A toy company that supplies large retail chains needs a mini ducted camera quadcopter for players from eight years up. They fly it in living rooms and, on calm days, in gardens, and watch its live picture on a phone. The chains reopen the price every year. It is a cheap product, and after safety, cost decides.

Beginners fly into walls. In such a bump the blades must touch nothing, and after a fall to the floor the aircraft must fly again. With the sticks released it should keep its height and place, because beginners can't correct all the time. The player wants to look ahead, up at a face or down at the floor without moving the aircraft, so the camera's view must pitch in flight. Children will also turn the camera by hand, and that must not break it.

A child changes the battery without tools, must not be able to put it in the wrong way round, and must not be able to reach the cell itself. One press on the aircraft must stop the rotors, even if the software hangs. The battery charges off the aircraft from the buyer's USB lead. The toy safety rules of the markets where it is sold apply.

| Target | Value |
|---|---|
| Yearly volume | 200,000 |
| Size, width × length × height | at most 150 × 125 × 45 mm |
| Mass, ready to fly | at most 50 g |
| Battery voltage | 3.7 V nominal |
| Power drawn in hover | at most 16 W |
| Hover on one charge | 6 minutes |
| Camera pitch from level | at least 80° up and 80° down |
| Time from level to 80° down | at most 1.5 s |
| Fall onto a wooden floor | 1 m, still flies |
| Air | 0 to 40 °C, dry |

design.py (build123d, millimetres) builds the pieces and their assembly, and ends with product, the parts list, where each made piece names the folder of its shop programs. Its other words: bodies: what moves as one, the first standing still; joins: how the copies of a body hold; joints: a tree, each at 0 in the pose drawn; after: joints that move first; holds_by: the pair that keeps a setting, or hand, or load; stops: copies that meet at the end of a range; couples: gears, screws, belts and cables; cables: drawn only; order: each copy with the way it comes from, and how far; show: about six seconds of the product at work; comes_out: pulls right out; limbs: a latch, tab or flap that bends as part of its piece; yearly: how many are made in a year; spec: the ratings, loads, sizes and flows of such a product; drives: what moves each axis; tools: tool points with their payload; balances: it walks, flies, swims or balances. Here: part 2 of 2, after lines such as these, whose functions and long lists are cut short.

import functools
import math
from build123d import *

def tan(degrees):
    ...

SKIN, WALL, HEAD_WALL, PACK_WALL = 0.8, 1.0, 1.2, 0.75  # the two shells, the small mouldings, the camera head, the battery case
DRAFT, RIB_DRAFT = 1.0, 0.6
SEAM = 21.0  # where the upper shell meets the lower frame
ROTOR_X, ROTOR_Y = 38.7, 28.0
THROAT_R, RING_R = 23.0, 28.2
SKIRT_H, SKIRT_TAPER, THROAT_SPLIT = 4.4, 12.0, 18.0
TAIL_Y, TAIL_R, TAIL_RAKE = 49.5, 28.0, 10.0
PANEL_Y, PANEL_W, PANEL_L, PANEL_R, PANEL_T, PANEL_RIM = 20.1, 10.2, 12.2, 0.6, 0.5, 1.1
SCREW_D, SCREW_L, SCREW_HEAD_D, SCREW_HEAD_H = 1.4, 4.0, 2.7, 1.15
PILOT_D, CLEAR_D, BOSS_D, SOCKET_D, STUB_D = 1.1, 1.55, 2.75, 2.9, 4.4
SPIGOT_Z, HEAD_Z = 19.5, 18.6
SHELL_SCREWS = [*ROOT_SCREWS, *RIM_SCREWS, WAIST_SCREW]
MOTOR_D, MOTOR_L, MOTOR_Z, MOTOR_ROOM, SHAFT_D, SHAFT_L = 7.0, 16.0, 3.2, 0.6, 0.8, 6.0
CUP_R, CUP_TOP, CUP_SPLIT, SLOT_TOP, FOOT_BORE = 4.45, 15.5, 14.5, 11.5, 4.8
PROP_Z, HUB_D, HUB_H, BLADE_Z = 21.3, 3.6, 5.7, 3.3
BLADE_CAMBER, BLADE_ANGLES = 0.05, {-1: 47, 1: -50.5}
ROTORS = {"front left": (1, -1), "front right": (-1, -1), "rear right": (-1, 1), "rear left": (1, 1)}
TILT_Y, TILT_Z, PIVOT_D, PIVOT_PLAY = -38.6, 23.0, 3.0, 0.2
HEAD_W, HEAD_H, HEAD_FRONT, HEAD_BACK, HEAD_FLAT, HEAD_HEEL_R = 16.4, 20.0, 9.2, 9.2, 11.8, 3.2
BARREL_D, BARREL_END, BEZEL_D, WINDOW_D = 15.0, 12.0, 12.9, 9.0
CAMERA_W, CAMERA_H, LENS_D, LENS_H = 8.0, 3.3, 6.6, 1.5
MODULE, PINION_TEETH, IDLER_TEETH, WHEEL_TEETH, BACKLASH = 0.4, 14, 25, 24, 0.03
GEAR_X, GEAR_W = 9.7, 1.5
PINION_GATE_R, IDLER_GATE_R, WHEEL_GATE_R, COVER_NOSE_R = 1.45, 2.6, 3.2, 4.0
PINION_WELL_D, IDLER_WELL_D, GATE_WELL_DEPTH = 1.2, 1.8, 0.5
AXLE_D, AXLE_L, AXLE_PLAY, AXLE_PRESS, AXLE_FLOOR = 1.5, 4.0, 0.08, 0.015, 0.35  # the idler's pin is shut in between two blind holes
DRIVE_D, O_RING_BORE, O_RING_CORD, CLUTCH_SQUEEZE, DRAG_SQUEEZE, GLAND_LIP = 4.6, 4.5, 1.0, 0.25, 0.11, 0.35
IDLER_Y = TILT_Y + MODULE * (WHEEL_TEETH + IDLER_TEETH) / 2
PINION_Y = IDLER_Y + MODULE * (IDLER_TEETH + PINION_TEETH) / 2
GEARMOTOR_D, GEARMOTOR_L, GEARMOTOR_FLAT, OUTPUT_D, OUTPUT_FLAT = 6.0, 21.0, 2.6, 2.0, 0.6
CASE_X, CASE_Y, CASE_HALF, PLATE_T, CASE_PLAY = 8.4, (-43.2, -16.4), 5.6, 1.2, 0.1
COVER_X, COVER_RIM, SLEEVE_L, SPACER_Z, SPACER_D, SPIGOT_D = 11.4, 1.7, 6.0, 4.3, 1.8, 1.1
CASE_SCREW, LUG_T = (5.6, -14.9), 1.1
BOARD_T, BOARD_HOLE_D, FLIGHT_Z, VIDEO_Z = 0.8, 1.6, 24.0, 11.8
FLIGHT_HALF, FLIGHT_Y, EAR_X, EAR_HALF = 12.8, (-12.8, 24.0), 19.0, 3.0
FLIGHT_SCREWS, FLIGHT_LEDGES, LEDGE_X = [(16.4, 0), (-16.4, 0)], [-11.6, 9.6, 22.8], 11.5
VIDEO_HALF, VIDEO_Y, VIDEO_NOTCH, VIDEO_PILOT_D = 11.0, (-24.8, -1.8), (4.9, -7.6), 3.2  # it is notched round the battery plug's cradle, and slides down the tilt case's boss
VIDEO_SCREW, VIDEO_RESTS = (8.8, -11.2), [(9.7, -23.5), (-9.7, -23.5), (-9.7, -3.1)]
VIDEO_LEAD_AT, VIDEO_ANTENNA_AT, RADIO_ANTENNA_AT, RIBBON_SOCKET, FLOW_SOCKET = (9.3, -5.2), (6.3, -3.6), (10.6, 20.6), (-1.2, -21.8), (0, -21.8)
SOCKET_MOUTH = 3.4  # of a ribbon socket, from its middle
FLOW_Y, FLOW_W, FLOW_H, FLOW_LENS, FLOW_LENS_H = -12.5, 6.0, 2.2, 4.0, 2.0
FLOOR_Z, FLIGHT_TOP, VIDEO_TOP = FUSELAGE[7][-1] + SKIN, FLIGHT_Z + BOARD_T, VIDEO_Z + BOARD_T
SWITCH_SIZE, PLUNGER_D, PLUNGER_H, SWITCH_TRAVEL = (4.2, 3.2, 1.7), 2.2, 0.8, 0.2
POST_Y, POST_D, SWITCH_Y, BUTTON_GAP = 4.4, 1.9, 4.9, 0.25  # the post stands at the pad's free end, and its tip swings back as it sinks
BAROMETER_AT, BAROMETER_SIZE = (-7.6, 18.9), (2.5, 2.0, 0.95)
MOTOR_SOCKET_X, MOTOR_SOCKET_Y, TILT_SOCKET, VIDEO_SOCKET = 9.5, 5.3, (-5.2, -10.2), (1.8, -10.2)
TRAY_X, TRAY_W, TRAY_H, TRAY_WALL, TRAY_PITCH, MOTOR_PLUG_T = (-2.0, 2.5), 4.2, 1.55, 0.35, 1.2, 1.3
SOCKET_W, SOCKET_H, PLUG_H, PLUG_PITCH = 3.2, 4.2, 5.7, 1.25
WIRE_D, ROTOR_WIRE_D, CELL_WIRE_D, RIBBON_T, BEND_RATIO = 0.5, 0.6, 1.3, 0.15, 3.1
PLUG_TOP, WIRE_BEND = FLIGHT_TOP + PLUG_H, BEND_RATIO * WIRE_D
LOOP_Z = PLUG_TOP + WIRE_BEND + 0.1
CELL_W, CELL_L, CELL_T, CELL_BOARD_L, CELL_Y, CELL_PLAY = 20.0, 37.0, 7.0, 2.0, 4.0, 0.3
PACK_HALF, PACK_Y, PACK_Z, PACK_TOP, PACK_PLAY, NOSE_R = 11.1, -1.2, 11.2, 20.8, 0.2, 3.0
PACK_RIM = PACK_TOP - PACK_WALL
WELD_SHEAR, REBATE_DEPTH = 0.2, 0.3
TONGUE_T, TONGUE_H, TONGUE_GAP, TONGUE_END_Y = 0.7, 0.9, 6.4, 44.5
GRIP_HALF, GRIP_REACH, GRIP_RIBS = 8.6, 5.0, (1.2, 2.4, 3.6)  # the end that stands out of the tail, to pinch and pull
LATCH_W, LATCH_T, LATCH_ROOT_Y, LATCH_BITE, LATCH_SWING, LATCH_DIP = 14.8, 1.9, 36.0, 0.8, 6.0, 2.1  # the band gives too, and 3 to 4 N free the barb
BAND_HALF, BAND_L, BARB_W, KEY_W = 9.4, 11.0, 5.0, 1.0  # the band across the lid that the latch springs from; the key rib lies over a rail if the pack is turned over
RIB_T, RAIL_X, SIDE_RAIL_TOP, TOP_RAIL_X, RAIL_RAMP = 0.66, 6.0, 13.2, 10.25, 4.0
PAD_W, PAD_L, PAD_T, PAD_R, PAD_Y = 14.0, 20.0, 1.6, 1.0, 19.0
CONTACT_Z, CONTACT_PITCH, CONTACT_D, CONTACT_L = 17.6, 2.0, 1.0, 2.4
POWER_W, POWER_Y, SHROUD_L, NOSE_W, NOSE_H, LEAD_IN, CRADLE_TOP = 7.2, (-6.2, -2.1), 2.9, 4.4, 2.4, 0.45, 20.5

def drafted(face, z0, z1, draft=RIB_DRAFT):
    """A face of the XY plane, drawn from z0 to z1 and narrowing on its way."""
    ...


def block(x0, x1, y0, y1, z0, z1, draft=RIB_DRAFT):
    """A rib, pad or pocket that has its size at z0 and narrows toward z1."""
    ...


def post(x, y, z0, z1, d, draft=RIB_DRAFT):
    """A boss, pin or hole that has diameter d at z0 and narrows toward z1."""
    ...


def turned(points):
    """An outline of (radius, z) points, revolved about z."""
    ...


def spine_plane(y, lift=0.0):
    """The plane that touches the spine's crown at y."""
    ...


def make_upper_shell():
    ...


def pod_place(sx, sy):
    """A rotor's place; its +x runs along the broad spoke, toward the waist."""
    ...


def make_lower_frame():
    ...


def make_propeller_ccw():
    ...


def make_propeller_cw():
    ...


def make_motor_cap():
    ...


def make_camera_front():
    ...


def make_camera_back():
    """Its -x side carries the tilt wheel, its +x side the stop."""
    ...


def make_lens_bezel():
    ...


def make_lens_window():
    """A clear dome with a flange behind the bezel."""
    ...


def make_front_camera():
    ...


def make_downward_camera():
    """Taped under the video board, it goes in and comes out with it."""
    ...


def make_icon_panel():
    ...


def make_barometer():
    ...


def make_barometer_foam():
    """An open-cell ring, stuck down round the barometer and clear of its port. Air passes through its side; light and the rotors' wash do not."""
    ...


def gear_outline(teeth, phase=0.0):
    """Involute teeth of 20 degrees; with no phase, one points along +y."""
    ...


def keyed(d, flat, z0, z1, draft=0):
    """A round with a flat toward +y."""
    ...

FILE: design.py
def gland(squeeze, width):
    """A bore that squeezes an O-ring onto the driven pivot: a lead-in at z = 0, and at its far end a lip that keeps the ring in."""
    seat, lip, depth = DRIVE_D / 2 + O_RING_CORD * (1 - squeeze), (DRIVE_D + PIVOT_PLAY) / 2, width - GLAND_LIP
    return turned([(0, 0), (seat + 0.2, 0), (seat, 0.2), (seat, depth), (lip, depth), (lip, width), (0, width)])


def gate_well(radius, d):
    return post(0, radius, GEAR_W, GEAR_W - GATE_WELL_DEPTH, d, 5)


def make_tilt_wheel():
    with BuildPart() as wheel:
        extrude(gear_outline(WHEEL_TEETH), GEAR_W, dir=(0, 0, 1))
        add(gland(CLUTCH_SQUEEZE, GEAR_W), mode=Mode.SUBTRACT)
    return wheel.part


def make_o_ring():
    with BuildPart() as ring:
        Torus((O_RING_BORE + O_RING_CORD) / 2, O_RING_CORD / 2)
    return ring.part


def make_tilt_idler():
    with BuildPart() as idler:
        extrude(gear_outline(IDLER_TEETH), GEAR_W, dir=(0, 0, 1))
        Hole((AXLE_D + AXLE_PLAY) / 2)
        add(gate_well(IDLER_GATE_R, IDLER_WELL_D), mode=Mode.SUBTRACT)
    return idler.part


def make_idler_pin():
    with BuildPart() as pin:
        Cylinder(AXLE_D / 2, AXLE_L, align=(Align.CENTER, Align.CENTER, Align.MIN))
        chamfer(pin.edges().filter_by(GeomType.CIRCLE), 0.15)
    return pin.part


def make_tilt_pinion():
    with BuildPart() as pinion:
        extrude(gear_outline(PINION_TEETH, 0.5), GEAR_W, dir=(0, 0, 1))
        add([keyed(OUTPUT_D - 0.06, OUTPUT_FLAT, 0, GEAR_W), gate_well(PINION_GATE_R, PINION_WELL_D)], mode=Mode.SUBTRACT)
    return pinion.part


def axle_seat(floor, mouth):
    """A blind hole for the idler's pin, with a lead-in at its mouth."""
    r, lead = (AXLE_D - AXLE_PRESS) / 2, math.copysign(0.12, floor - mouth)
    return turned([(0, floor), (r, floor), (r, mouth + lead), (r + abs(lead), mouth), (0, mouth)]).translate((0, IDLER_Y - PINION_Y, 0))


def make_tilt_case():
    """About the gear motor's axis: plate above z = 0, sleeve and screw lug below it. The plate holds motor, idler and pivot at their centres."""
    outer, lug_y, lug_z, gap = GEARMOTOR_D / 2 + WALL, CASE_SCREW[1] - PINION_Y, CASE_SCREW[0] - CASE_X, COVER_X - CASE_X
    with BuildPart() as case:
        with BuildSketch():
            with Locations((0, (CASE_Y[0] + CASE_Y[1]) / 2 - PINION_Y)):
                RectangleRounded(2 * CASE_HALF, CASE_Y[1] - CASE_Y[0], 1)
        extrude(amount=PLATE_T)
        add(axle_seat(AXLE_FLOOR, PLATE_T), mode=Mode.SUBTRACT)
        add([post(0, 0, 0, -SLEEVE_L, 2 * outer + 0.1), block(-LUG_T / 2 - 0.03, LUG_T / 2 + 0.03, outer - 0.4, lug_y + 2, 0, lug_z - 1.7)])
        with GridLocations(2 * SPACER_Z, 1, 2, 1):
            add([post(0, 0, PLATE_T, gap, SPACER_D, 0), post(0, 0, gap, gap + WALL, SPIGOT_D, 0)])
        add([keyed(GEARMOTOR_D + 0.06, GEARMOTOR_FLAT + 0.06, -SLEEVE_L, 0, RIB_DRAFT), turned([(0, -SLEEVE_L), (GEARMOTOR_D / 2 + 0.25, -SLEEVE_L), (0, 3.25 - SLEEVE_L)])], mode=Mode.SUBTRACT)
        add([post(0, 0, 0, PLATE_T, OUTPUT_D + 0.8, 0), gland(DRAG_SQUEEZE, PLATE_T).translate((0, TILT_Y - PINION_Y, 0))], mode=Mode.SUBTRACT)
        with BuildSketch(Plane.YZ):  # the screw's slot is open toward the draw
            with Locations((lug_y, lug_z - 2)):
                SlotCenterToCenter(4, CLEAR_D, 90)
        extrude(amount=LUG_T, both=True, mode=Mode.SUBTRACT)
    return case.part


def make_tilt_cover():
    """It holds the outer end of the idler's pin, and its nose reaches over the tilt wheel and keeps that on the pivot."""
    spacers, depth = [(-SPACER_Z, 0), (SPACER_Z, 0)], CASE_X + AXLE_FLOOR + AXLE_L + 0.1 - COVER_X
    with BuildPart() as cover:
        with BuildSketch():
            Polygon(spacers[0], (0, TILT_Y + COVER_NOSE_R + COVER_RIM - PINION_Y), spacers[1], align=None)
            offset(amount=COVER_RIM)
            with Locations(*spacers):
                Circle(SPIGOT_D / 2 + 0.07, mode=Mode.SUBTRACT)
        extrude(amount=WALL)
        add(post(0, IDLER_Y - PINION_Y, WALL, depth + AXLE_FLOOR, AXLE_D + 2 * WALL, DRAFT))
        add(axle_seat(depth, 0), mode=Mode.SUBTRACT)
    return cover.part


def make_tilt_motor():
    """Planetary gear motor: gearbox with its locating flat, then the can."""
    with BuildPart() as motor:
        add([keyed(GEARMOTOR_D, GEARMOTOR_FLAT, -SLEEVE_L, 0), post(0, 0, -SLEEVE_L, -GEARMOTOR_L, GEARMOTOR_D, 0)])
        add(post(0, 0, -2, 0, OUTPUT_D + 0.06, 0), mode=Mode.SUBTRACT)
    return motor.part


def make_tilt_shaft():
    with BuildPart() as shaft:
        add([post(0, 0, -2, GEAR_X - CASE_X, OUTPUT_D, 0), keyed(OUTPUT_D, OUTPUT_FLAT, GEAR_X - CASE_X, GEAR_X + GEAR_W - CASE_X)])
    return shaft.part


def make_rotor_motor():
    """Can with its end cap and front bush."""
    r, bore = MOTOR_D / 2, SHAFT_D / 2 + 0.02
    with BuildPart() as motor:
        add(turned([(0, 0), (r - 0.2, 0), (r, 0.2), (r, MOTOR_L - 0.25), (r - 0.25, MOTOR_L), (1.1, MOTOR_L), (1.1, MOTOR_L + 0.5), (bore, MOTOR_L + 0.5), (bore, 2), (0, 2)]))
    return motor.part


def make_rotor_shaft():
    with BuildPart() as shaft:
        add(post(0, 0, 2, MOTOR_L + SHAFT_L, SHAFT_D, 0))
    return shaft.part


def pack_plan(wall, half=PACK_HALF, start=PACK_Y, reach=0.0):
    """The battery seen from above: its nose is well rounded, to find the bay, and its end follows the tail."""
    with BuildSketch() as plan:
        with Locations((0, TAIL_Y - TAIL_R + reach)):
            Circle(TAIL_R - PACK_PLAY - wall)
        with Locations((0, start + wall)):
            Rectangle(2 * (half - wall), 60, align=(Align.CENTER, Align.MIN), mode=Mode.INTERSECT)
        fillet(plan.vertices().group_by(Axis.Y)[0], NOSE_R - wall)
        fillet(plan.vertices().group_by(Axis.Y)[-1], 1.3 - wall)
    return plan.face()


def grip_plan(wall):
    return pack_plan(wall, GRIP_HALF, TAIL_Y - 12, GRIP_REACH)


def pack_body(wall, floor):
    """The case and its grip as one solid; with a wall, the room inside."""
    return drafted(pack_plan(wall), PACK_RIM, floor, DRAFT).fuse(drafted(grip_plan(wall), PACK_RIM, floor, DRAFT))


def weld_tongue():
    """It runs inside the pack's outline, from either side of the socket round the nose and along the sides."""
    outer = PACK_WALL - WELD_SHEAR
    inner = outer + TONGUE_T
    with BuildPart() as tongue:
        extrude(pack_plan(outer).translate((0, 0, PACK_RIM)), TONGUE_H, dir=(0, 0, -1))
        chamfer(tongue.faces().sort_by(Axis.Z)[0].edges(), WELD_SHEAR)
        with BuildSketch(Plane.XY.offset(PACK_RIM)):
            with Locations((0, PACK_Y + inner)):
                RectangleRounded(2 * (PACK_HALF - inner), 60, NOSE_R - inner, align=(Align.CENTER, Align.MIN))
                Rectangle(TONGUE_GAP, 2 * inner)
        extrude(amount=-TONGUE_H, mode=Mode.SUBTRACT)
        split(bisect_by=Plane((0, TONGUE_END_Y, 0), z_dir=(0, -1, 0)))
    return tongue.part


def make_battery_case():
    walls = ((CELL_Y - CELL_PLAY - PACK_WALL / 2, CONTACT_Z + 0.6), (CELL_Y + CELL_L + CELL_PLAY + PACK_WALL / 2, PACK_Z + 4))
    with BuildPart() as case:
        add(pack_body(0, PACK_Z))
        chamfer(case.faces().sort_by(Axis.Z)[0].edges(), 0.3)
        add(pack_body(PACK_WALL, PACK_Z + PACK_WALL), mode=Mode.SUBTRACT)
        extrude(pack_plan(PACK_WALL - WELD_SHEAR).translate((0, 0, PACK_RIM)), REBATE_DEPTH, dir=(0, 0, -1), mode=Mode.SUBTRACT)
        for y, top in walls:  # they take the cell's weight in a crash
            add(block(0.45 - PACK_HALF, PACK_HALF - 0.45, y - PACK_WALL / 2 - 0.04, y + PACK_WALL / 2 + 0.04, PACK_Z + 0.4, top))
        add(block(-2.6, 2.6, CELL_Y - 1.5, CELL_Y + 0.5, PACK_RIM, CONTACT_Z - 0.8), mode=Mode.SUBTRACT)  # for the leads
        add(block(-NOSE_W / 2 - 0.1, NOSE_W / 2 + 0.1, PACK_Y - 1, PACK_Y + 2, PACK_RIM, CONTACT_Z - NOSE_H / 2), mode=Mode.SUBTRACT)
        add(block(-LATCH_W / 2 - 0.3, LATCH_W / 2 + 0.3, TAIL_Y + 1, TAIL_Y + GRIP_REACH + 1, PACK_RIM, PACK_RIM - LATCH_DIP), mode=Mode.SUBTRACT)  # the latch's stop
        with Locations(*((0, TAIL_Y + y) for y in GRIP_RIBS)):
            add(block(-5, 5, -0.35, 0.35, PACK_Z, PACK_Z - 0.4, 15))
    return case.part


def make_battery_lid():
    """With the key rib and the latch: a tongue, the thumb ridge that presses it down, and its barb, whose square back no pull can cam out."""
    high, catch, band, end = PACK_RIM + LATCH_T, TAIL_Y - SKIN - 0.55, LATCH_ROOT_Y - BAND_L, TAIL_Y + GRIP_REACH - PACK_PLAY
    crest = high + 1.5 * PACK_PLAY + LATCH_BITE
    with BuildPart() as lid:
        extrude(pack_plan(0).translate((0, 0, PACK_RIM)), PACK_WALL, dir=(0, 0, 1))
        split(bisect_by=Plane((0, PACK_Y + LEAD_IN, PACK_TOP), z_dir=(0, -1, 1)), keep=Keep.BOTTOM)
        with BuildSketch(Plane.XY.offset(PACK_RIM)):
            with Locations((0, LATCH_ROOT_Y)):
                RectangleRounded(LATCH_W + 2, 30, 0.45, align=(Align.CENTER, Align.MIN))
        extrude(amount=PACK_WALL, mode=Mode.SUBTRACT)
        with BuildSketch(Plane.XY.offset(PACK_RIM)):
            add(grip_plan(0))
            with Locations((0, end)):
                Rectangle(LATCH_W, end - LATCH_ROOT_Y, align=(Align.CENTER, Align.MAX), mode=Mode.INTERSECT)
            with Locations((0, LATCH_ROOT_Y)):
                Rectangle(LATCH_W, 10, align=(Align.CENTER, Align.MIN))
        extrude(amount=LATCH_T)
        with BuildSketch(Plane.YZ):
            Polygon((band, PACK_TOP), (LATCH_ROOT_Y, PACK_TOP), (LATCH_ROOT_Y, high), (band + 3, high), align=None)
        extrude(amount=BAND_HALF, both=True)
        with BuildSketch(Plane.YZ):
            Polygon((catch - 3, high), (catch, high), (catch, crest), (catch - 0.4, crest), align=None)
        extrude(amount=BARB_W / 2, both=True)
        add(block(1.5 - LATCH_W / 2, LATCH_W / 2 - 1.5, end - 2, end - 0.8, high, high + 0.8, 10))
        add(block(RAIL_X - KEY_W / 2, RAIL_X + KEY_W / 2, PACK_Y + 0.5, LATCH_ROOT_Y - 1, PACK_TOP, high, 3))
        add(block(-3.5, 3.5, CELL_Y - CELL_PLAY - PACK_WALL, CELL_Y - CELL_PLAY, PACK_RIM, CONTACT_Z + 0.8, 1))  # shields the cell from the socket, over the leads
        add(weld_tongue())
    return lid.part


def make_cell():
    """The pouch, and the protection board taped over its tabs."""
    with BuildPart() as cell:
        with BuildSketch(Plane.XZ.offset(-CELL_BOARD_L)):
            RectangleRounded(CELL_W, CELL_T, 1.5)
        extrude(amount=CELL_BOARD_L - CELL_L)
        with BuildSketch(Plane.XZ):
            RectangleRounded(CELL_W - 2, CELL_T - 1, 1)
        extrude(amount=-CELL_BOARD_L)
    return cell.part


def make_cell_pad():
    """Squeezed by a third under the lid, it holds the cell down and leaves it room to swell."""
    with BuildPart() as pad:
        with BuildSketch():
            RectangleRounded(PAD_W, PAD_L, PAD_R)
        extrude(amount=PAD_T)
    return pad.part


def contacts(outline, y):
    """Both pins, or both holes: an outline of (radius, length) points that runs from y toward the tail."""
    return [turned(outline).moved(Location((s * CONTACT_PITCH / 2, y, CONTACT_Z), (-90, 0, 0))) for s in (1, -1)]


def nose_plane(y):
    return Plane((0, y, CONTACT_Z), x_dir=(1, 0, 0), z_dir=(0, 1, 0))


def make_battery_socket():
    """Its two flanges straddle the case's wall, and its chamfered nose finds the plug's shroud."""
    tip, low, r, start = POWER_Y[1] - SHROUD_L + 0.15, CONTACT_Z - NOSE_H / 2, CONTACT_D / 2, (Align.CENTER, Align.MIN, Align.MIN)
    with BuildPart() as socket:
        with BuildSketch(nose_plane(tip)):
            Rectangle(NOSE_W, NOSE_H)
        extrude(amount=PACK_Y - tip)
        chamfer(socket.faces().sort_by(Axis.Y)[0].edges(), LEAD_IN)
        with Locations((0, PACK_Y - 0.1, low)):
            Box(NOSE_W, PACK_WALL + 0.3, PACK_RIM - low, align=start)
        with Locations((0, PACK_Y - 0.6, low - 0.8), (0, PACK_Y + PACK_WALL + 0.1, low - 0.8)):
            Box(NOSE_W + 0.9, 0.58, PACK_RIM - low + 0.8, align=start)
        add(contacts([(0, 0), (r + 0.15, 0), (r, 0.25), (r, CONTACT_L + 0.2), (0, CONTACT_L + 0.2)], tip), mode=Mode.SUBTRACT)
    return socket.part


def make_battery_plug():
    """A right-angle header under the flight board; its pins stand back inside a shroud with a chamfered mouth."""
    (front, back), r = POWER_Y, CONTACT_D / 2
    with BuildPart() as plug:
        with Locations((0, front, FLIGHT_Z)):
            Box(POWER_W, back - front, FLIGHT_Z - CONTACT_Z + NOSE_H / 2 + 1.2, align=(Align.CENTER, Align.MIN, Align.MAX))
        chamfer(plug.faces().sort_by(Axis.Z)[0].edges(), 0.3)
        with BuildSketch(nose_plane(back)):
            Rectangle(NOSE_W + 0.2, NOSE_H + 0.2)
        extrude(amount=-SHROUD_L, mode=Mode.SUBTRACT)
        chamfer(plug.faces().sort_by(Axis.Y)[-1].inner_wires()[0].edges(), LEAD_IN)
        add(contacts([(0, 0), (r, 0), (r, CONTACT_L - 0.3), (r - 0.25, CONTACT_L), (0, CONTACT_L)], back - SHROUD_L))
    return plug.part


def bare_board(right, holes):
    """right: one half of its outline; holes: the place and diameter of each."""
    with BuildPart() as board:
        with BuildSketch() as plan:
            Polygon(*right, *((-x, y) for x, y in right[::-1]), align=None)
            fillet(plan.vertices(), 0.8)
            for at, d in holes:
                with Locations(at):
                    Circle(d / 2, mode=Mode.SUBTRACT)
        extrude(amount=BOARD_T)
    return board.part

def make_flight_board():
    right = [(FLIGHT_HALF, FLIGHT_Y[0]), (FLIGHT_HALF, -EAR_HALF), (EAR_X, -EAR_HALF), (EAR_X, EAR_HALF), (FLIGHT_HALF, EAR_HALF), (FLIGHT_HALF, FLIGHT_Y[1])]
    return bare_board(right, [(at, BOARD_HOLE_D) for at in FLIGHT_SCREWS])


def make_video_board():
    right = [(VIDEO_HALF, VIDEO_Y[0]), (VIDEO_HALF, VIDEO_Y[1]), (VIDEO_NOTCH[0], VIDEO_Y[1]), VIDEO_NOTCH]
    return bare_board(right, [(VIDEO_SCREW, BOARD_HOLE_D), (CASE_SCREW, VIDEO_PILOT_D)])


def motor_plug_body(grow):
    """A Pico-EZmate plug, whose leads leave toward +x; its narrow tail keys it."""
    start, end, half, tail = TRAY_X[0] + 0.7 - grow, TRAY_X[1] - TRAY_WALL + grow, TRAY_W / 2 - TRAY_WALL + grow, TRAY_PITCH + grow
    side = [(start, half), (end, half), (end, tail), (TRAY_X[1] + 0.2, tail)]
    outline = Wire.make_polygon([(x, y, TRAY_H - MOTOR_PLUG_T) for x, y in (*side, *((x, -y) for x, y in side[::-1]))])
    return Solid.extrude(Face(outline), (0, 0, MOTOR_PLUG_T))


def make_motor_header():
    """An open tray that takes its plug from above."""
    with BuildPart() as header:
        with Locations((TRAY_X[0], 0, 0)):
            Box(TRAY_X[1] - TRAY_X[0], TRAY_W, TRAY_H, align=(Align.MIN, Align.CENTER, Align.MIN))
        add(motor_plug_body(-0.02), mode=Mode.SUBTRACT)
    return header.part


def make_motor_plug():
    with BuildPart() as plug:
        add(motor_plug_body(0))
    return plug.part


def plug_body(ways, grow, top):
    """A PicoBlade plug with its key rib."""
    half = (ways - 1) * PLUG_PITCH / 2 + 1 + grow
    outline = [(-half, -1.1 - grow), (half, -1.1 - grow), (half, 0.8 + grow), (0.5 + grow, 0.8 + grow), (0.5 + grow, 1.2 + grow), (-0.5 - grow, 1.2 + grow), (-0.5 - grow, 0.8 + grow), (-half, 0.8 + grow)]
    return Solid.extrude(Face(Wire.make_polygon([(x, y, 1.7) for x, y in outline])), (0, 0, top - 1.7))


def make_header(ways):
    with BuildPart() as header:
        Box((ways - 1) * PLUG_PITCH + 3, SOCKET_W, SOCKET_H, align=(Align.CENTER, Align.CENTER, Align.MIN))
        add(plug_body(ways, -0.02, PLUG_H), mode=Mode.SUBTRACT)
    return header.part


def make_plug(ways):
    with BuildPart() as plug:
        add(plug_body(ways, 0, SOCKET_H))
        with Locations((0, 0, SOCKET_H)):
            Box((ways - 1) * PLUG_PITCH + 3, SOCKET_W, PLUG_H - SOCKET_H, align=(Align.CENTER, Align.CENTER, Align.MIN))
    return plug.part


def make_power_switch():
    with BuildPart() as switch:
        Box(*SWITCH_SIZE, align=(Align.CENTER, Align.CENTER, Align.MIN))
        add(post(0, 0, SWITCH_SIZE[2], SWITCH_SIZE[2] - 0.8 - SWITCH_TRAVEL, PLUNGER_D + 0.08, 0), mode=Mode.SUBTRACT)
    return switch.part


def make_switch_plunger():
    with BuildPart() as plunger:
        add(post(0, 0, SWITCH_SIZE[2] - 0.8, SWITCH_SIZE[2] + PLUNGER_H, PLUNGER_D, 0))
    return plunger.part


def make_screw():
    r, head = SCREW_D / 2, SCREW_HEAD_D / 2
    with BuildPart() as screw:
        add(turned([(0, -SCREW_L), (0.15, -SCREW_L), (r, 1.12 - SCREW_L), (r, 0), (head, 0), (head, 0.67), (0.95, SCREW_HEAD_H), (0, SCREW_HEAD_H)]))
        with PolarLocations(0, 2, 0, 180):
            add(block(-0.75, 0.75, -0.2, 0.2, SCREW_HEAD_H, 0.55, 5), mode=Mode.SUBTRACT)
    return screw.part


def rotor_place(sx, sy, z):
    return Location((sx * ROTOR_X, sy * ROTOR_Y, z), (0, 0, sx * BLADE_ANGLES[sy]))


def across(x, y):
    """On the tilt drive's level, with z along +x."""
    return Location((x, y, TILT_Z), (0, 90, 0))


def in_head(z=0.0):
    """On the camera's axis, with z toward the front."""
    return Location((0, TILT_Y - z, TILT_Z), (90, 0, 0))


MOTOR_SOCKETS = [Location((sx * MOTOR_SOCKET_X, sy * MOTOR_SOCKET_Y, FLIGHT_TOP), (0, 0, 90 - 90 * sx)) for sx, sy in ROTORS.values()]
SCREW_PLACES = [*(Location((s * x, y, HEAD_Z), (180, 0, 0)) for x, y in SHELL_SCREWS for s in (1, -1)), *(Location((x, y, FLIGHT_TOP)) for x, y in FLIGHT_SCREWS),
                Location((*CASE_SCREW, TILT_Z + LUG_T / 2)), Location((*VIDEO_SCREW, VIDEO_TOP))]

if __name__ == "__main__":
    cap, motor, shaft, screw, header, plug = make_motor_cap(), make_rotor_motor(), make_rotor_shaft(), make_screw(), make_motor_header(), make_motor_plug()
    clockwise, anticlockwise, rotors = make_propeller_cw(), make_propeller_ccw(), list(ROTORS.values())
    assembly = Compound(children=[
        Location() * make_lower_frame(),  # Lower frame-1
        Location() * make_upper_shell(),  # Upper shell-1
        Location(spine_plane(PANEL_Y, 0.25 - PANEL_T)) * make_icon_panel(),  # Icon panel-1
        *[rotor_place(*rotor, MOTOR_Z) * motor for rotor in rotors[::2]],  # Rotor motor
        *[rotor_place(*rotor, MOTOR_Z) * shaft for rotor in rotors[::2]],  # Rotor shaft
        *[rotor_place(*rotor, MOTOR_Z) * motor for rotor in rotors[1::2]],  # Rotor motor CCW
        *[rotor_place(*rotor, MOTOR_Z) * shaft for rotor in rotors[1::2]],  # Rotor shaft CCW
        *[pod_place(*rotor) * cap for rotor in rotors],  # Motor cap
        *[rotor_place(*rotor, PROP_Z) * clockwise for rotor in rotors[::2]],  # Propeller CW
        *[rotor_place(*rotor, PROP_Z) * anticlockwise for rotor in rotors[1::2]],  # Propeller CCW
        in_head() * make_camera_front(),  # Camera front-1
        Location((0, TILT_Y, TILT_Z), (90, 180, 0)) * make_camera_back(),  # Camera back-1
        in_head() * make_lens_bezel(),  # Lens bezel-1
        in_head() * make_lens_window(),  # Lens window-1
        in_head(HEAD_FRONT - HEAD_WALL) * make_front_camera(),  # Front camera-1
        across(GEAR_X, TILT_Y) * make_tilt_wheel(),  # Tilt wheel-1
        across(GEAR_X + GEAR_W - GLAND_LIP - O_RING_CORD / 2, TILT_Y) * make_o_ring(),  # Clutch ring-1
        across(CASE_X + PLATE_T - GLAND_LIP - O_RING_CORD / 2, TILT_Y) * make_o_ring(),  # Drag ring-1
        across(CASE_X + AXLE_FLOOR, IDLER_Y) * make_idler_pin(),  # Idler pin-1
        across(GEAR_X, IDLER_Y) * make_tilt_idler(),  # Tilt idler-1
        across(GEAR_X, PINION_Y) * make_tilt_pinion(),  # Tilt pinion-1
        across(CASE_X, PINION_Y) * make_tilt_case(),  # Tilt case-1
        across(COVER_X, PINION_Y) * make_tilt_cover(),  # Tilt cover-1
        across(CASE_X, PINION_Y) * make_tilt_motor(),  # Tilt motor-1
        across(CASE_X, PINION_Y) * make_tilt_shaft(),  # Tilt shaft-1
        Location((0, FLOW_Y, VIDEO_Z - FLOW_H), (180, 0, 0)) * make_downward_camera(),  # Downward camera-1
        Location((0, 0, VIDEO_Z)) * make_video_board(),  # Video board-1
        Location((0, 0, FLIGHT_Z)) * make_flight_board(),  # Flight board-1
        Location((*BAROMETER_AT, FLIGHT_TOP)) * make_barometer(),  # Barometer-1
        Location((*BAROMETER_AT, FLIGHT_TOP)) * make_barometer_foam(),  # Barometer foam-1
        Location((0, SWITCH_Y, FLIGHT_TOP)) * make_power_switch(),  # Power switch-1
        Location((0, SWITCH_Y, FLIGHT_TOP)) * make_switch_plunger(),  # Switch plunger-1
        *[place * header for place in MOTOR_SOCKETS],  # Motor header
        *[place * plug for place in MOTOR_SOCKETS],  # Motor plug
        Location((*TILT_SOCKET, FLIGHT_TOP)) * make_header(2),  # Tilt header-1
        Location((*TILT_SOCKET, FLIGHT_TOP)) * make_plug(2),  # Tilt plug-1
        Location((*VIDEO_SOCKET, FLIGHT_TOP)) * make_header(4),  # Video header-1
        Location((*VIDEO_SOCKET, FLIGHT_TOP)) * make_plug(4),  # Video plug-1
        Location() * make_battery_plug(),  # Battery plug-1
        Location() * make_battery_case(),  # Battery case-1
        Location() * make_battery_lid(),  # Battery lid-1
        Location((0, CELL_Y, PACK_Z + PACK_WALL + CELL_T / 2)) * make_cell(),  # Cell-1
        Location((0, PAD_Y, PACK_Z + PACK_WALL + CELL_T)) * make_cell_pad(),  # Cell pad-1
        Location() * make_battery_socket(),  # Battery socket-1
        *[place * screw for place in SCREW_PLACES],  # Screw
    ])


def copies(name, first, last):
    return [f"{name}-{k}" for k in range(first, last + 1)]


def made(name, material, finish, **more):
    return {name: {"folder": name.lower().replace(" ", "_"), "material": material, "finish": finish, **more}}


def bought(names, what, material, finish, grams):
    return {name: {"bought": what, "material": material, "finish": finish, "grams": g} for name, g in zip(names, grams)}


def course(corners, radius, body="frame"):
    """Points and headings of a wire that runs from corner to corner and rounds each of them."""
    corners = [Vector(corner) for corner in corners]
    runs = [(b - a).normalized() for a, b in zip(corners, corners[1:])]
    marks = [(corners[0], runs[0])]
    for corner, before, after in zip(corners[1:], runs, runs[1:]):
        back = radius * tan(before.get_angle(after) / 2)
        marks += [(corner - before * back, before), (corner + after * back, after)]
    marks.append((corners[-1], runs[-1]))
    return [[body, [round(v, 2) for v in point], [round(v, 3) for v in heading]] for point, heading in marks]


def wire(corners, colour, d=WIRE_D, body="frame"):
    return {"d": d, "finish": f"{colour} rubber", "through": course(corners, BEND_RATIO * d, body)}


def rotor_lead(sx, sy, side):
    """Out of the motor's foot, up the cup, under the broad spoke, through the ring, and up over the board's edge into the plug."""
    half, bend, level = ROTOR_WIRE_D / 2, BEND_RATIO * ROTOR_WIRE_D, FLIGHT_TOP + TRAY_H - MOTOR_PLUG_T / 2
    across, foot, y = side * sx * sy * half, MOTOR_Z - bend - 0.1, sy * (MOTOR_SOCKET_Y - side * TRAY_PITCH / 2)
    in_pod = [(0.25, MOTOR_Z), (0.25, foot), (4.1, foot), (4.1, CUP_TOP - 1.25), (THROAT_R - 0.4, THROAT_SPLIT - 0.2), (25.5 + side * half, THROAT_SPLIT)]
    corners = [(pod_place(sx, sy) * Pos(r, across, z)).position for r, z in in_pod]
    return [*corners, (sx * 20, sy * (8.6 - side * 0.4), SEAM - 1), (sx * 15.5, y, level), (sx * (MOTOR_SOCKET_X + TRAY_X[1] + 0.2), y, level)]


def tilt_lead(side):
    tail, z, x = CASE_X - GEARMOTOR_L, TILT_Z + 0.6 - side * 0.4, TILT_SOCKET[0] + side * PLUG_PITCH / 2
    turn, rise = tail - WIRE_BEND - 0.1, FLIGHT_Y[0] - 2.2 - side * 0.4
    return [(tail, PINION_Y, z), (turn, PINION_Y, z), (turn, rise, z), (x - 2, rise, LOOP_Z), (x, TILT_SOCKET[1], LOOP_Z), (x, TILT_SOCKET[1], PLUG_TOP)]


def video_lead(k):
    """From the video board, under the flight board, round its front edge and into the plug."""
    (x0, y0), (x1, y1), z, edge = VIDEO_LEAD_AT, VIDEO_SOCKET, 19.5 - 0.6 * k, FLIGHT_Y[0] - 0.9
    y0, x1 = y0 - (k - 1.5) * PLUG_PITCH, x1 + (k - 1.5) * PLUG_PITCH
    return [(x0, y0, VIDEO_TOP), (x0, y0, z), (x0 - 3, y1, z), (x1 - 1, edge, z), (x1, edge, LOOP_Z), (x1, y1, LOOP_Z), (x1, y1, PLUG_TOP)]


def camera_ribbon():
    """Out of the head's back, over the tilt motor and down to the video board. The loop is free, and pays out as the head turns;
    it is listed where it lies with the head level"""
    x, y = RIBBON_SOCKET
    in_head = course([(0, TILT_Y - HEAD_FRONT + HEAD_WALL + CAMERA_H, TILT_Z), (0, TILT_Y + HEAD_BACK, TILT_Z)], 0, "head")
    loop = [(0, -27.2, 27), (0, -27.2, 37.8), (x, -15.2, 37.8), (x, -15.2, VIDEO_TOP + 2.6), (x, y + SOCKET_MOUTH, VIDEO_TOP + 1)]
    return {"d": RIBBON_T, "finish": "#b5651d plastic", "through": in_head + course(loop, 3)}


GREY, BLACK, NATURAL, UP, DOWN = "#b2b2b2 plastic", "#1c1c1c plastic", "#ece8dc plastic", [0, 0, 1], [0, 0, -1]
PROPELLERS, MOTORS, SHAFTS = ([f"{name}-{k}" for k in (1, 2) for name in hands] for hands in
                              (("Propeller CW", "Propeller CCW"), ("Rotor motor", "Rotor motor CCW"), ("Rotor shaft", "Rotor shaft CCW")))
ROTOR_MOTOR = "716 coreless brushed motor 3.7 V 7 W, 19000 rpm/V, 0.64 ohm"
product = {
    "name": "Mini ducted camera quadcopter",
    "yearly": 200000,
    "balances": True,  # it flies
    "pieces": {
        **made("Lower frame", "ABS", GREY), **made("Upper shell", "ABS", GREY), **made("Motor cap", "ABS", GREY),
        **made("Icon panel", "PC", "#484848 plastic"), **made("Barometer foam", "foam", "black foam"), **made("Cell pad", "foam", "black foam"),
        **made("Propeller CW", "PA6", "#383838 plastic"), **made("Propeller CCW", "PA6", "#383838 plastic"),
        **made("Camera front", "ABS", BLACK), **made("Camera back", "ABS", BLACK), **made("Lens bezel", "ABS", BLACK), **made("Lens window", "acrylic", "clear"),
        **made("Tilt wheel", "acetal (POM)", NATURAL), **made("Tilt idler", "PA6", NATURAL), **made("Tilt pinion", "acetal (POM)", NATURAL),
        **made("Tilt case", "ABS", BLACK), **made("Tilt cover", "ABS", BLACK), **made("Battery case", "PP", GREY), **made("Battery lid", "PP", GREY),
        **made("Flight board", "FR4", "green"), **made("Video board", "FR4", "green"),
        **bought(["Rotor motor", "Rotor shaft"], f"{ROTOR_MOTOR}, clockwise, with red and blue leads", "steel", "nickel steel", [2.48, 0.08]),
        **bought(["Rotor motor CCW", "Rotor shaft CCW"], f"{ROTOR_MOTOR}, anticlockwise, with white and black leads", "steel", "nickel steel", [2.48, 0.08]),
        **bought(["Tilt motor", "Tilt shaft"], "6 mm planetary gear motor 700:1, 3.7 V 0.3 W, with leads", "steel", BLACK, [1.3, 0.05]),
        **bought(["Front camera"], "OV2640 camera module 8 x 8, 2.8 V, with 24-way ribbon 75 x 6", "plastic", "#10181c plastic", [0.5]),
        **bought(["Downward camera"], "SPI camera module 6 x 6, 2.8 V, with 8-way ribbon", "plastic", BLACK, [0.2]),
        **bought(["Cell"], "lithium-polymer pouch cell 702035, 3.7 V 400 mAh 25C, with protection board and thermistor", "aluminium", "aluminium", [9.0]),
        **bought(["Barometer"], "pressure sensor BMP280, 3 V", "steel", "nickel steel", [0.01]),
        **bought(["Power switch", "Switch plunger"], "tactile switch SKRPAB, 4.2 x 3.2 x 2.5, 1.6 N, travel 0.2", "plastic", BLACK, [0.04, 0.01]),
        **bought(["Motor header"], "Pico-EZmate connector, 2-pin header 78171-0002, 3 A", "PA6", NATURAL, [0.03]), **bought(["Motor plug"], "Pico-EZmate connector, 2-pin plug 78172-0002, 3 A", "PA6", BLACK, [0.02]),
        **bought(["Tilt header"], "PicoBlade connector, 2-pin header 53047-0210, 1 A", "PA6", NATURAL, [0.04]), **bought(["Tilt plug"], "PicoBlade connector, 2-pin plug 51021-0200, 1 A", "PA6", NATURAL, [0.03]),
        **bought(["Video header"], "PicoBlade connector, 4-pin header 53047-0410, 1 A", "PA6", NATURAL, [0.07]), **bought(["Video plug"], "PicoBlade connector, 4-pin plug 51021-0400, 1 A", "PA6", NATURAL, [0.05]),
        **bought(["Battery plug"], "battery connector, 2 pins 1.0 at 2.0 pitch, 9 A, shrouded right-angle plug", "PA6", BLACK, [0.22]),
        **bought(["Battery socket"], "battery connector, 2 pins 1.0 at 2.0 pitch, 9 A, panel socket", "PA6", BLACK, [0.18]),
        "Clutch ring": {"bought": "ORING 4.5x1"}, "Drag ring": {"bought": "ORING 4.5x1"}, "Idler pin": {"bought": "ISO2338 1.5x4"},
        "Screw": {"bought": "TAPPING 1.4x4"},
    },
    "bodies": {
        "frame": ["Lower frame-1"],
        **{f"{name} rotor": [SHAFTS[k], PROPELLERS[k]] for k, name in enumerate(ROTORS)},
        "head": ["Camera front-1", "Camera back-1", "Lens bezel-1", "Lens window-1", "Front camera-1", "Clutch ring-1", "Tilt wheel-1"],
        "idler": ["Tilt idler-1"],
        "pinion": ["Tilt pinion-1", "Tilt shaft-1"],
        "plunger": ["Switch plunger-1"],
        "battery": ["Battery case-1", "Battery lid-1", "Cell-1", "Cell pad-1", "Battery socket-1"],
    },
    "joins": [
        *([motor, "Lower frame-1", "press"] for motor in MOTORS), *([cap, "Lower frame-1", "snap"] for cap in copies("Motor cap", 1, 4)),
        *([propeller, shaft, "press"] for propeller, shaft in zip(PROPELLERS, SHAFTS)),
        ["Icon panel-1", "Upper shell-1", "glue"], ["Downward camera-1", "Video board-1", "glue"], ["Barometer foam-1", "Flight board-1", "glue"],
        ["Front camera-1", "Camera front-1", "glue"], ["Camera front-1", "Camera back-1", "glue"], ["Lens bezel-1", "Camera front-1", "glue"], ["Lens window-1", "Lens bezel-1", "glue"],
        # Both rings are NBR of 70 Shore A, and are coated with silicone damping grease before they are fitted; the gears stay dry.
        ["Clutch ring-1", "Camera back-1", "press"], ["Tilt wheel-1", "Clutch ring-1", "press"], ["Drag ring-1", "Tilt case-1", "press"],
        ["Idler pin-1", "Tilt case-1", "press"], ["Tilt cover-1", "Idler pin-1", "press"], ["Tilt cover-1", "Tilt case-1", "glue"],
        ["Tilt pinion-1", "Tilt shaft-1", "press"], ["Tilt motor-1", "Tilt case-1", "press"],
        ["Cell pad-1", "Cell-1", "glue"], ["Battery lid-1", "Battery case-1", "weld"],
        *([part, "Flight board-1", "solder"] for part in (*copies("Motor header", 1, 4), "Tilt header-1", "Video header-1", "Battery plug-1", "Power switch-1", "Barometer-1")),
        *([f"Motor plug-{k}", f"Motor header-{k}", "press"] for k in range(1, 5)), ["Tilt plug-1", "Tilt header-1", "press"], ["Video plug-1", "Video header-1", "press"],
    ],
    "joints": [
        *({"name": f"{name} rotor", "type": "hinge", "on": "frame", "moves": f"{name} rotor", "at": [sx * ROTOR_X, sy * ROTOR_Y, PROP_Z], "axis": [0, 0, sx * sy]} for name, (sx, sy) in ROTORS.items()),
        {"name": "camera tilt", "type": "hinge", "on": "frame", "moves": "head", "at": [0, TILT_Y, TILT_Z], "axis": [-1, 0, 0], "range": [-90, 90], "holds_by": ["Drag ring-1", "Camera back-1"]},
        {"name": "idler", "type": "hinge", "on": "frame", "moves": "idler", "at": [GEAR_X, IDLER_Y, TILT_Z], "axis": [-1, 0, 0]},
        {"name": "pinion", "type": "hinge", "on": "frame", "moves": "pinion", "at": [GEAR_X, PINION_Y, TILT_Z], "axis": [-1, 0, 0]},
        {"name": "switch", "type": "slide", "on": "frame", "moves": "plunger", "at": [0, SWITCH_Y, FLIGHT_TOP], "axis": DOWN, "range": [0, SWITCH_TRAVEL]},
        {"name": "battery", "type": "slide", "on": "frame", "moves": "battery", "at": [0, TAIL_Y, CONTACT_Z], "axis": [0, 1, 0], "range": [0, 52], "comes_out": True, "after": {"latch": LATCH_SWING}},
    ],
    "limbs": [
        {"name": "latch", "of": "Battery lid-1", "box": [[-LATCH_W / 2 - 0.3, LATCH_ROOT_Y + 1, PACK_RIM - 0.2], [LATCH_W / 2 + 0.3, TAIL_Y + GRIP_REACH + 1, PACK_TOP + 3]],
         "at": [0, LATCH_ROOT_Y + 1, PACK_RIM + LATCH_T / 2], "axis": [-1, 0, 0], "range": [0, LATCH_SWING]},
    ],
    "stops": [{"joint": "camera tilt", "at": at, "between": ["Camera back-1", "Lower frame-1"]} for at in (-90, 90)],
    "couples": [
        {"follows": "idler", "drive": "camera tilt", "ratio": -WHEEL_TEETH / IDLER_TEETH, "between": ["Tilt idler-1", "Tilt wheel-1"]},
        {"follows": "pinion", "drive": "idler", "ratio": -IDLER_TEETH / PINION_TEETH, "between": ["Tilt pinion-1", "Tilt idler-1"]},
    ],
    # Rotors, estimated from blades and winding: hover at 27,000 rpm, 0.6 mN m and 1.3 A each, which warms a can by about 40 K; flat out on a 3.7 V cell
    # 33,500 rpm and 2.0 A, which lifts 1.5 times the weight (1.3 with hot motors on a 3.5 V cell). The peak is the controller's limit of 2.1 A.
    # Tilt: 1200:1 in all, pulsed down from 175 degrees a second; its peak is the clutch's 12 mN m less the drag ring's 3. The angle is timed from a stop.
    "drives": [
        *({"joint": f"{name} rotor", "by": [MOTORS[k], SHAFTS[k]], "rated": 0.0007, "peak": 0.00098, "speed": 200000} for k, name in enumerate(ROTORS)),
        {"joint": "camera tilt", "by": ["Tilt motor-1", "Tilt shaft-1"], "rated": 0.005, "peak": 0.009, "speed": 90},
    ],
    "tools": [{"on": "Lens window-1", "at": [0, TILT_Y - BARREL_END, TILT_Z], "payload_kg": 0}],
    # Rails: VCELL, 3.7 V from the cell through its protection board and the battery connector, 4 A at hover and 8.8 A at most (cell 10 A, connector 9 A);
    # VBAT, VCELL behind the master switch Q5; 3.3 V from the buck-boost converter U8 on VBAT, 0.3 A, for the video board; 2.8 V from U6, 40 mA, for the controller;
    # on the video board 2.8 V (U3, 30 mA) and 1.2 V (U4, 30 mA) for the cameras.
    # Rotor motors: Q1 to Q4 with 3 A flywheel diodes, two AWG 28 leads each to J2 to J5 (3 A). The controller reads each one's shunt in every pulse,
    # holds it to 2.1 A, and stops all four when one stays at that limit. Tilt motor: bridge U5 (1.8 A; 70 mA as the clutch slips), two leads to J6.
    # Video board: four leads to J7 (3.3 V, ground, serial). Front and downward camera: ribbons to its J2 and J3. One antenna wire on each board, its end free.
    # Gyro, barometer, radio, lamp and button sit on the flight board. The button toggles U7, which opens Q5 and so cuts every drive without the controller;
    # it is off when a pack goes in. The pack is charged outside, through its socket, from a USB lead that is not part of the aircraft.
    "cables": [
        *(wire(rotor_lead(sx, sy, side), colour, ROTOR_WIRE_D) for sx, sy in ROTORS.values() for side, colour in zip((sx * sy, -sx * sy), ("red", "blue") if sx * sy < 0 else ("white", "black"))),
        wire(tilt_lead(-1), "red"), wire(tilt_lead(1), "black"),
        *(wire(video_lead(k), colour) for k, colour in enumerate(("red", "black", "yellow", "white"))),
        camera_ribbon(),
        {"d": RIBBON_T, "finish": "#b5651d plastic", "through": course([(0, FLOW_Y - FLOW_W / 2, VIDEO_Z - 0.3), (0, FLOW_SOCKET[1] + SOCKET_MOUTH, VIDEO_Z - 1)], 0)},
        wire([(*RADIO_ANTENNA_AT, FLIGHT_TOP), (*RADIO_ANTENNA_AT, FLIGHT_TOP + 4), (8.4, FLIGHT_Y[1], FLIGHT_TOP + 4), (8.4, TAIL_Y - 5, FLIGHT_Z)], "grey"),
        wire([(*VIDEO_ANTENNA_AT, VIDEO_TOP), (*VIDEO_ANTENNA_AT, VIDEO_TOP + 3), (VIDEO_ANTENNA_AT[0], -9, VIDEO_TOP + 3), (-10, -9, VIDEO_TOP + 3), (-10, -17, VIDEO_TOP + 3)], "grey"),
        *(wire([(s * CONTACT_PITCH / 2, y, CONTACT_Z) for y in (CELL_Y, PACK_Y + PACK_WALL + 0.68)], colour, CELL_WIRE_D, "battery") for s, colour in ((-1, "red"), (1, "black"))),
    ],
    "order": [
        {"put": ["Lower frame-1"]},
        *({"put": [motor, shaft], "from": UP, "travel": 20} for motor, shaft in zip(MOTORS, SHAFTS)),
        {"put": copies("Motor cap", 1, 4), "from": UP, "travel": 16},
        {"group": "video board", "steps": [{"put": ["Video board-1"]}, {"put": ["Downward camera-1"], "from": DOWN, "travel": 5}]},
        {"put": ["@video board"], "from": UP, "travel": 20},
        {"put": ["Screw-14"], "from": UP, "travel": 18},
        {"group": "tilt case", "steps": [
            {"put": ["Tilt case-1"]},
            {"put": ["Tilt motor-1", "Tilt shaft-1"], "from": [-1, 0, 0], "travel": 12},
            {"put": ["Drag ring-1"], "from": [-1, 0, 0], "travel": 4},
            {"put": ["Idler pin-1"], "from": [1, 0, 0], "travel": 4},
            {"put": ["Tilt pinion-1"], "from": [1, 0, 0], "travel": 6}]},
        {"group": "bezel", "steps": [{"put": ["Lens bezel-1"]}, {"put": ["Lens window-1"], "from": [0, 1, 0], "travel": 5}]},
        {"group": "camera", "steps": [
            {"put": ["Camera front-1"]},
            {"put": ["@bezel"], "from": [0, -1, 0], "travel": 5},
            {"put": ["Front camera-1"], "from": [0, 1, 0], "travel": 12},
            {"put": ["Camera back-1"], "from": [0, 1, 0], "travel": 8},
            {"put": ["@tilt case"], "from": [1, 0, 0], "travel": 26},
            {"put": ["Clutch ring-1"], "from": [1, 0, 0], "travel": 4},
            {"put": ["Tilt wheel-1"], "from": [1, 0, 0], "travel": 4},
            {"put": ["Tilt idler-1"], "from": [1, 0, 0], "travel": 6},
            {"put": ["Tilt cover-1"], "from": [1, 0, 0], "travel": 4}]},
        {"put": ["@camera"], "from": UP, "travel": 16},
        {"put": ["Screw-13"], "from": UP, "travel": 10},
        {"group": "flight board", "steps": [
            {"put": ["Flight board-1"]},
            {"put": ["Power switch-1", "Switch plunger-1"], "from": UP, "travel": 5},
            {"put": [*copies("Motor header", 1, 4), "Tilt header-1", "Video header-1", "Barometer-1"], "from": UP, "travel": 6},
            {"put": ["Barometer foam-1"], "from": UP, "travel": 6},
            {"put": ["Battery plug-1"], "from": DOWN, "travel": 5}]},
        {"put": ["@flight board"], "from": UP, "travel": 20},
        {"put": copies("Screw", 11, 12), "from": UP, "travel": 12},
        {"put": [*copies("Motor plug", 1, 4), "Tilt plug-1", "Video plug-1"], "from": UP, "travel": 6},
        {"put": ["Upper shell-1"], "from": UP, "travel": 20},
        {"put": copies("Screw", 1, 10), "from": DOWN, "travel": 25},
        {"put": ["Icon panel-1", *PROPELLERS], "from": UP, "travel": 20},
        {"group": "battery", "steps": [
            {"put": ["Battery case-1"]},
            {"put": ["Cell-1", "Battery socket-1"], "from": UP, "travel": 10},
            {"put": ["Cell pad-1"], "from": UP, "travel": 4},
            {"put": ["Battery lid-1"], "from": UP, "travel": 4}]},
        {"put": ["@battery"], "from": [0, 1, 0], "travel": 60},
    ],
    "show": [
        {"move": {"switch": SWITCH_TRAVEL}, "seconds": 0.2},
        {"move": {"switch": 0}, "light": True, "seconds": 0.2},
        *({"move": {"camera tilt": tilt, **{f"{name} rotor": turns * 360 for name in ROTORS}}, "seconds": seconds, "steady": True}
          for tilt, turns, seconds in ((0, 2, 0.8), (-90, 6, 1.3), (90, 14, 2.4), (0, 18, 1.2))),
    ],
    "spec": {"size": [135, 115, None], "grams": 50, "volts": 3.7, "watts": 16, "run_hours": 0.1},
}
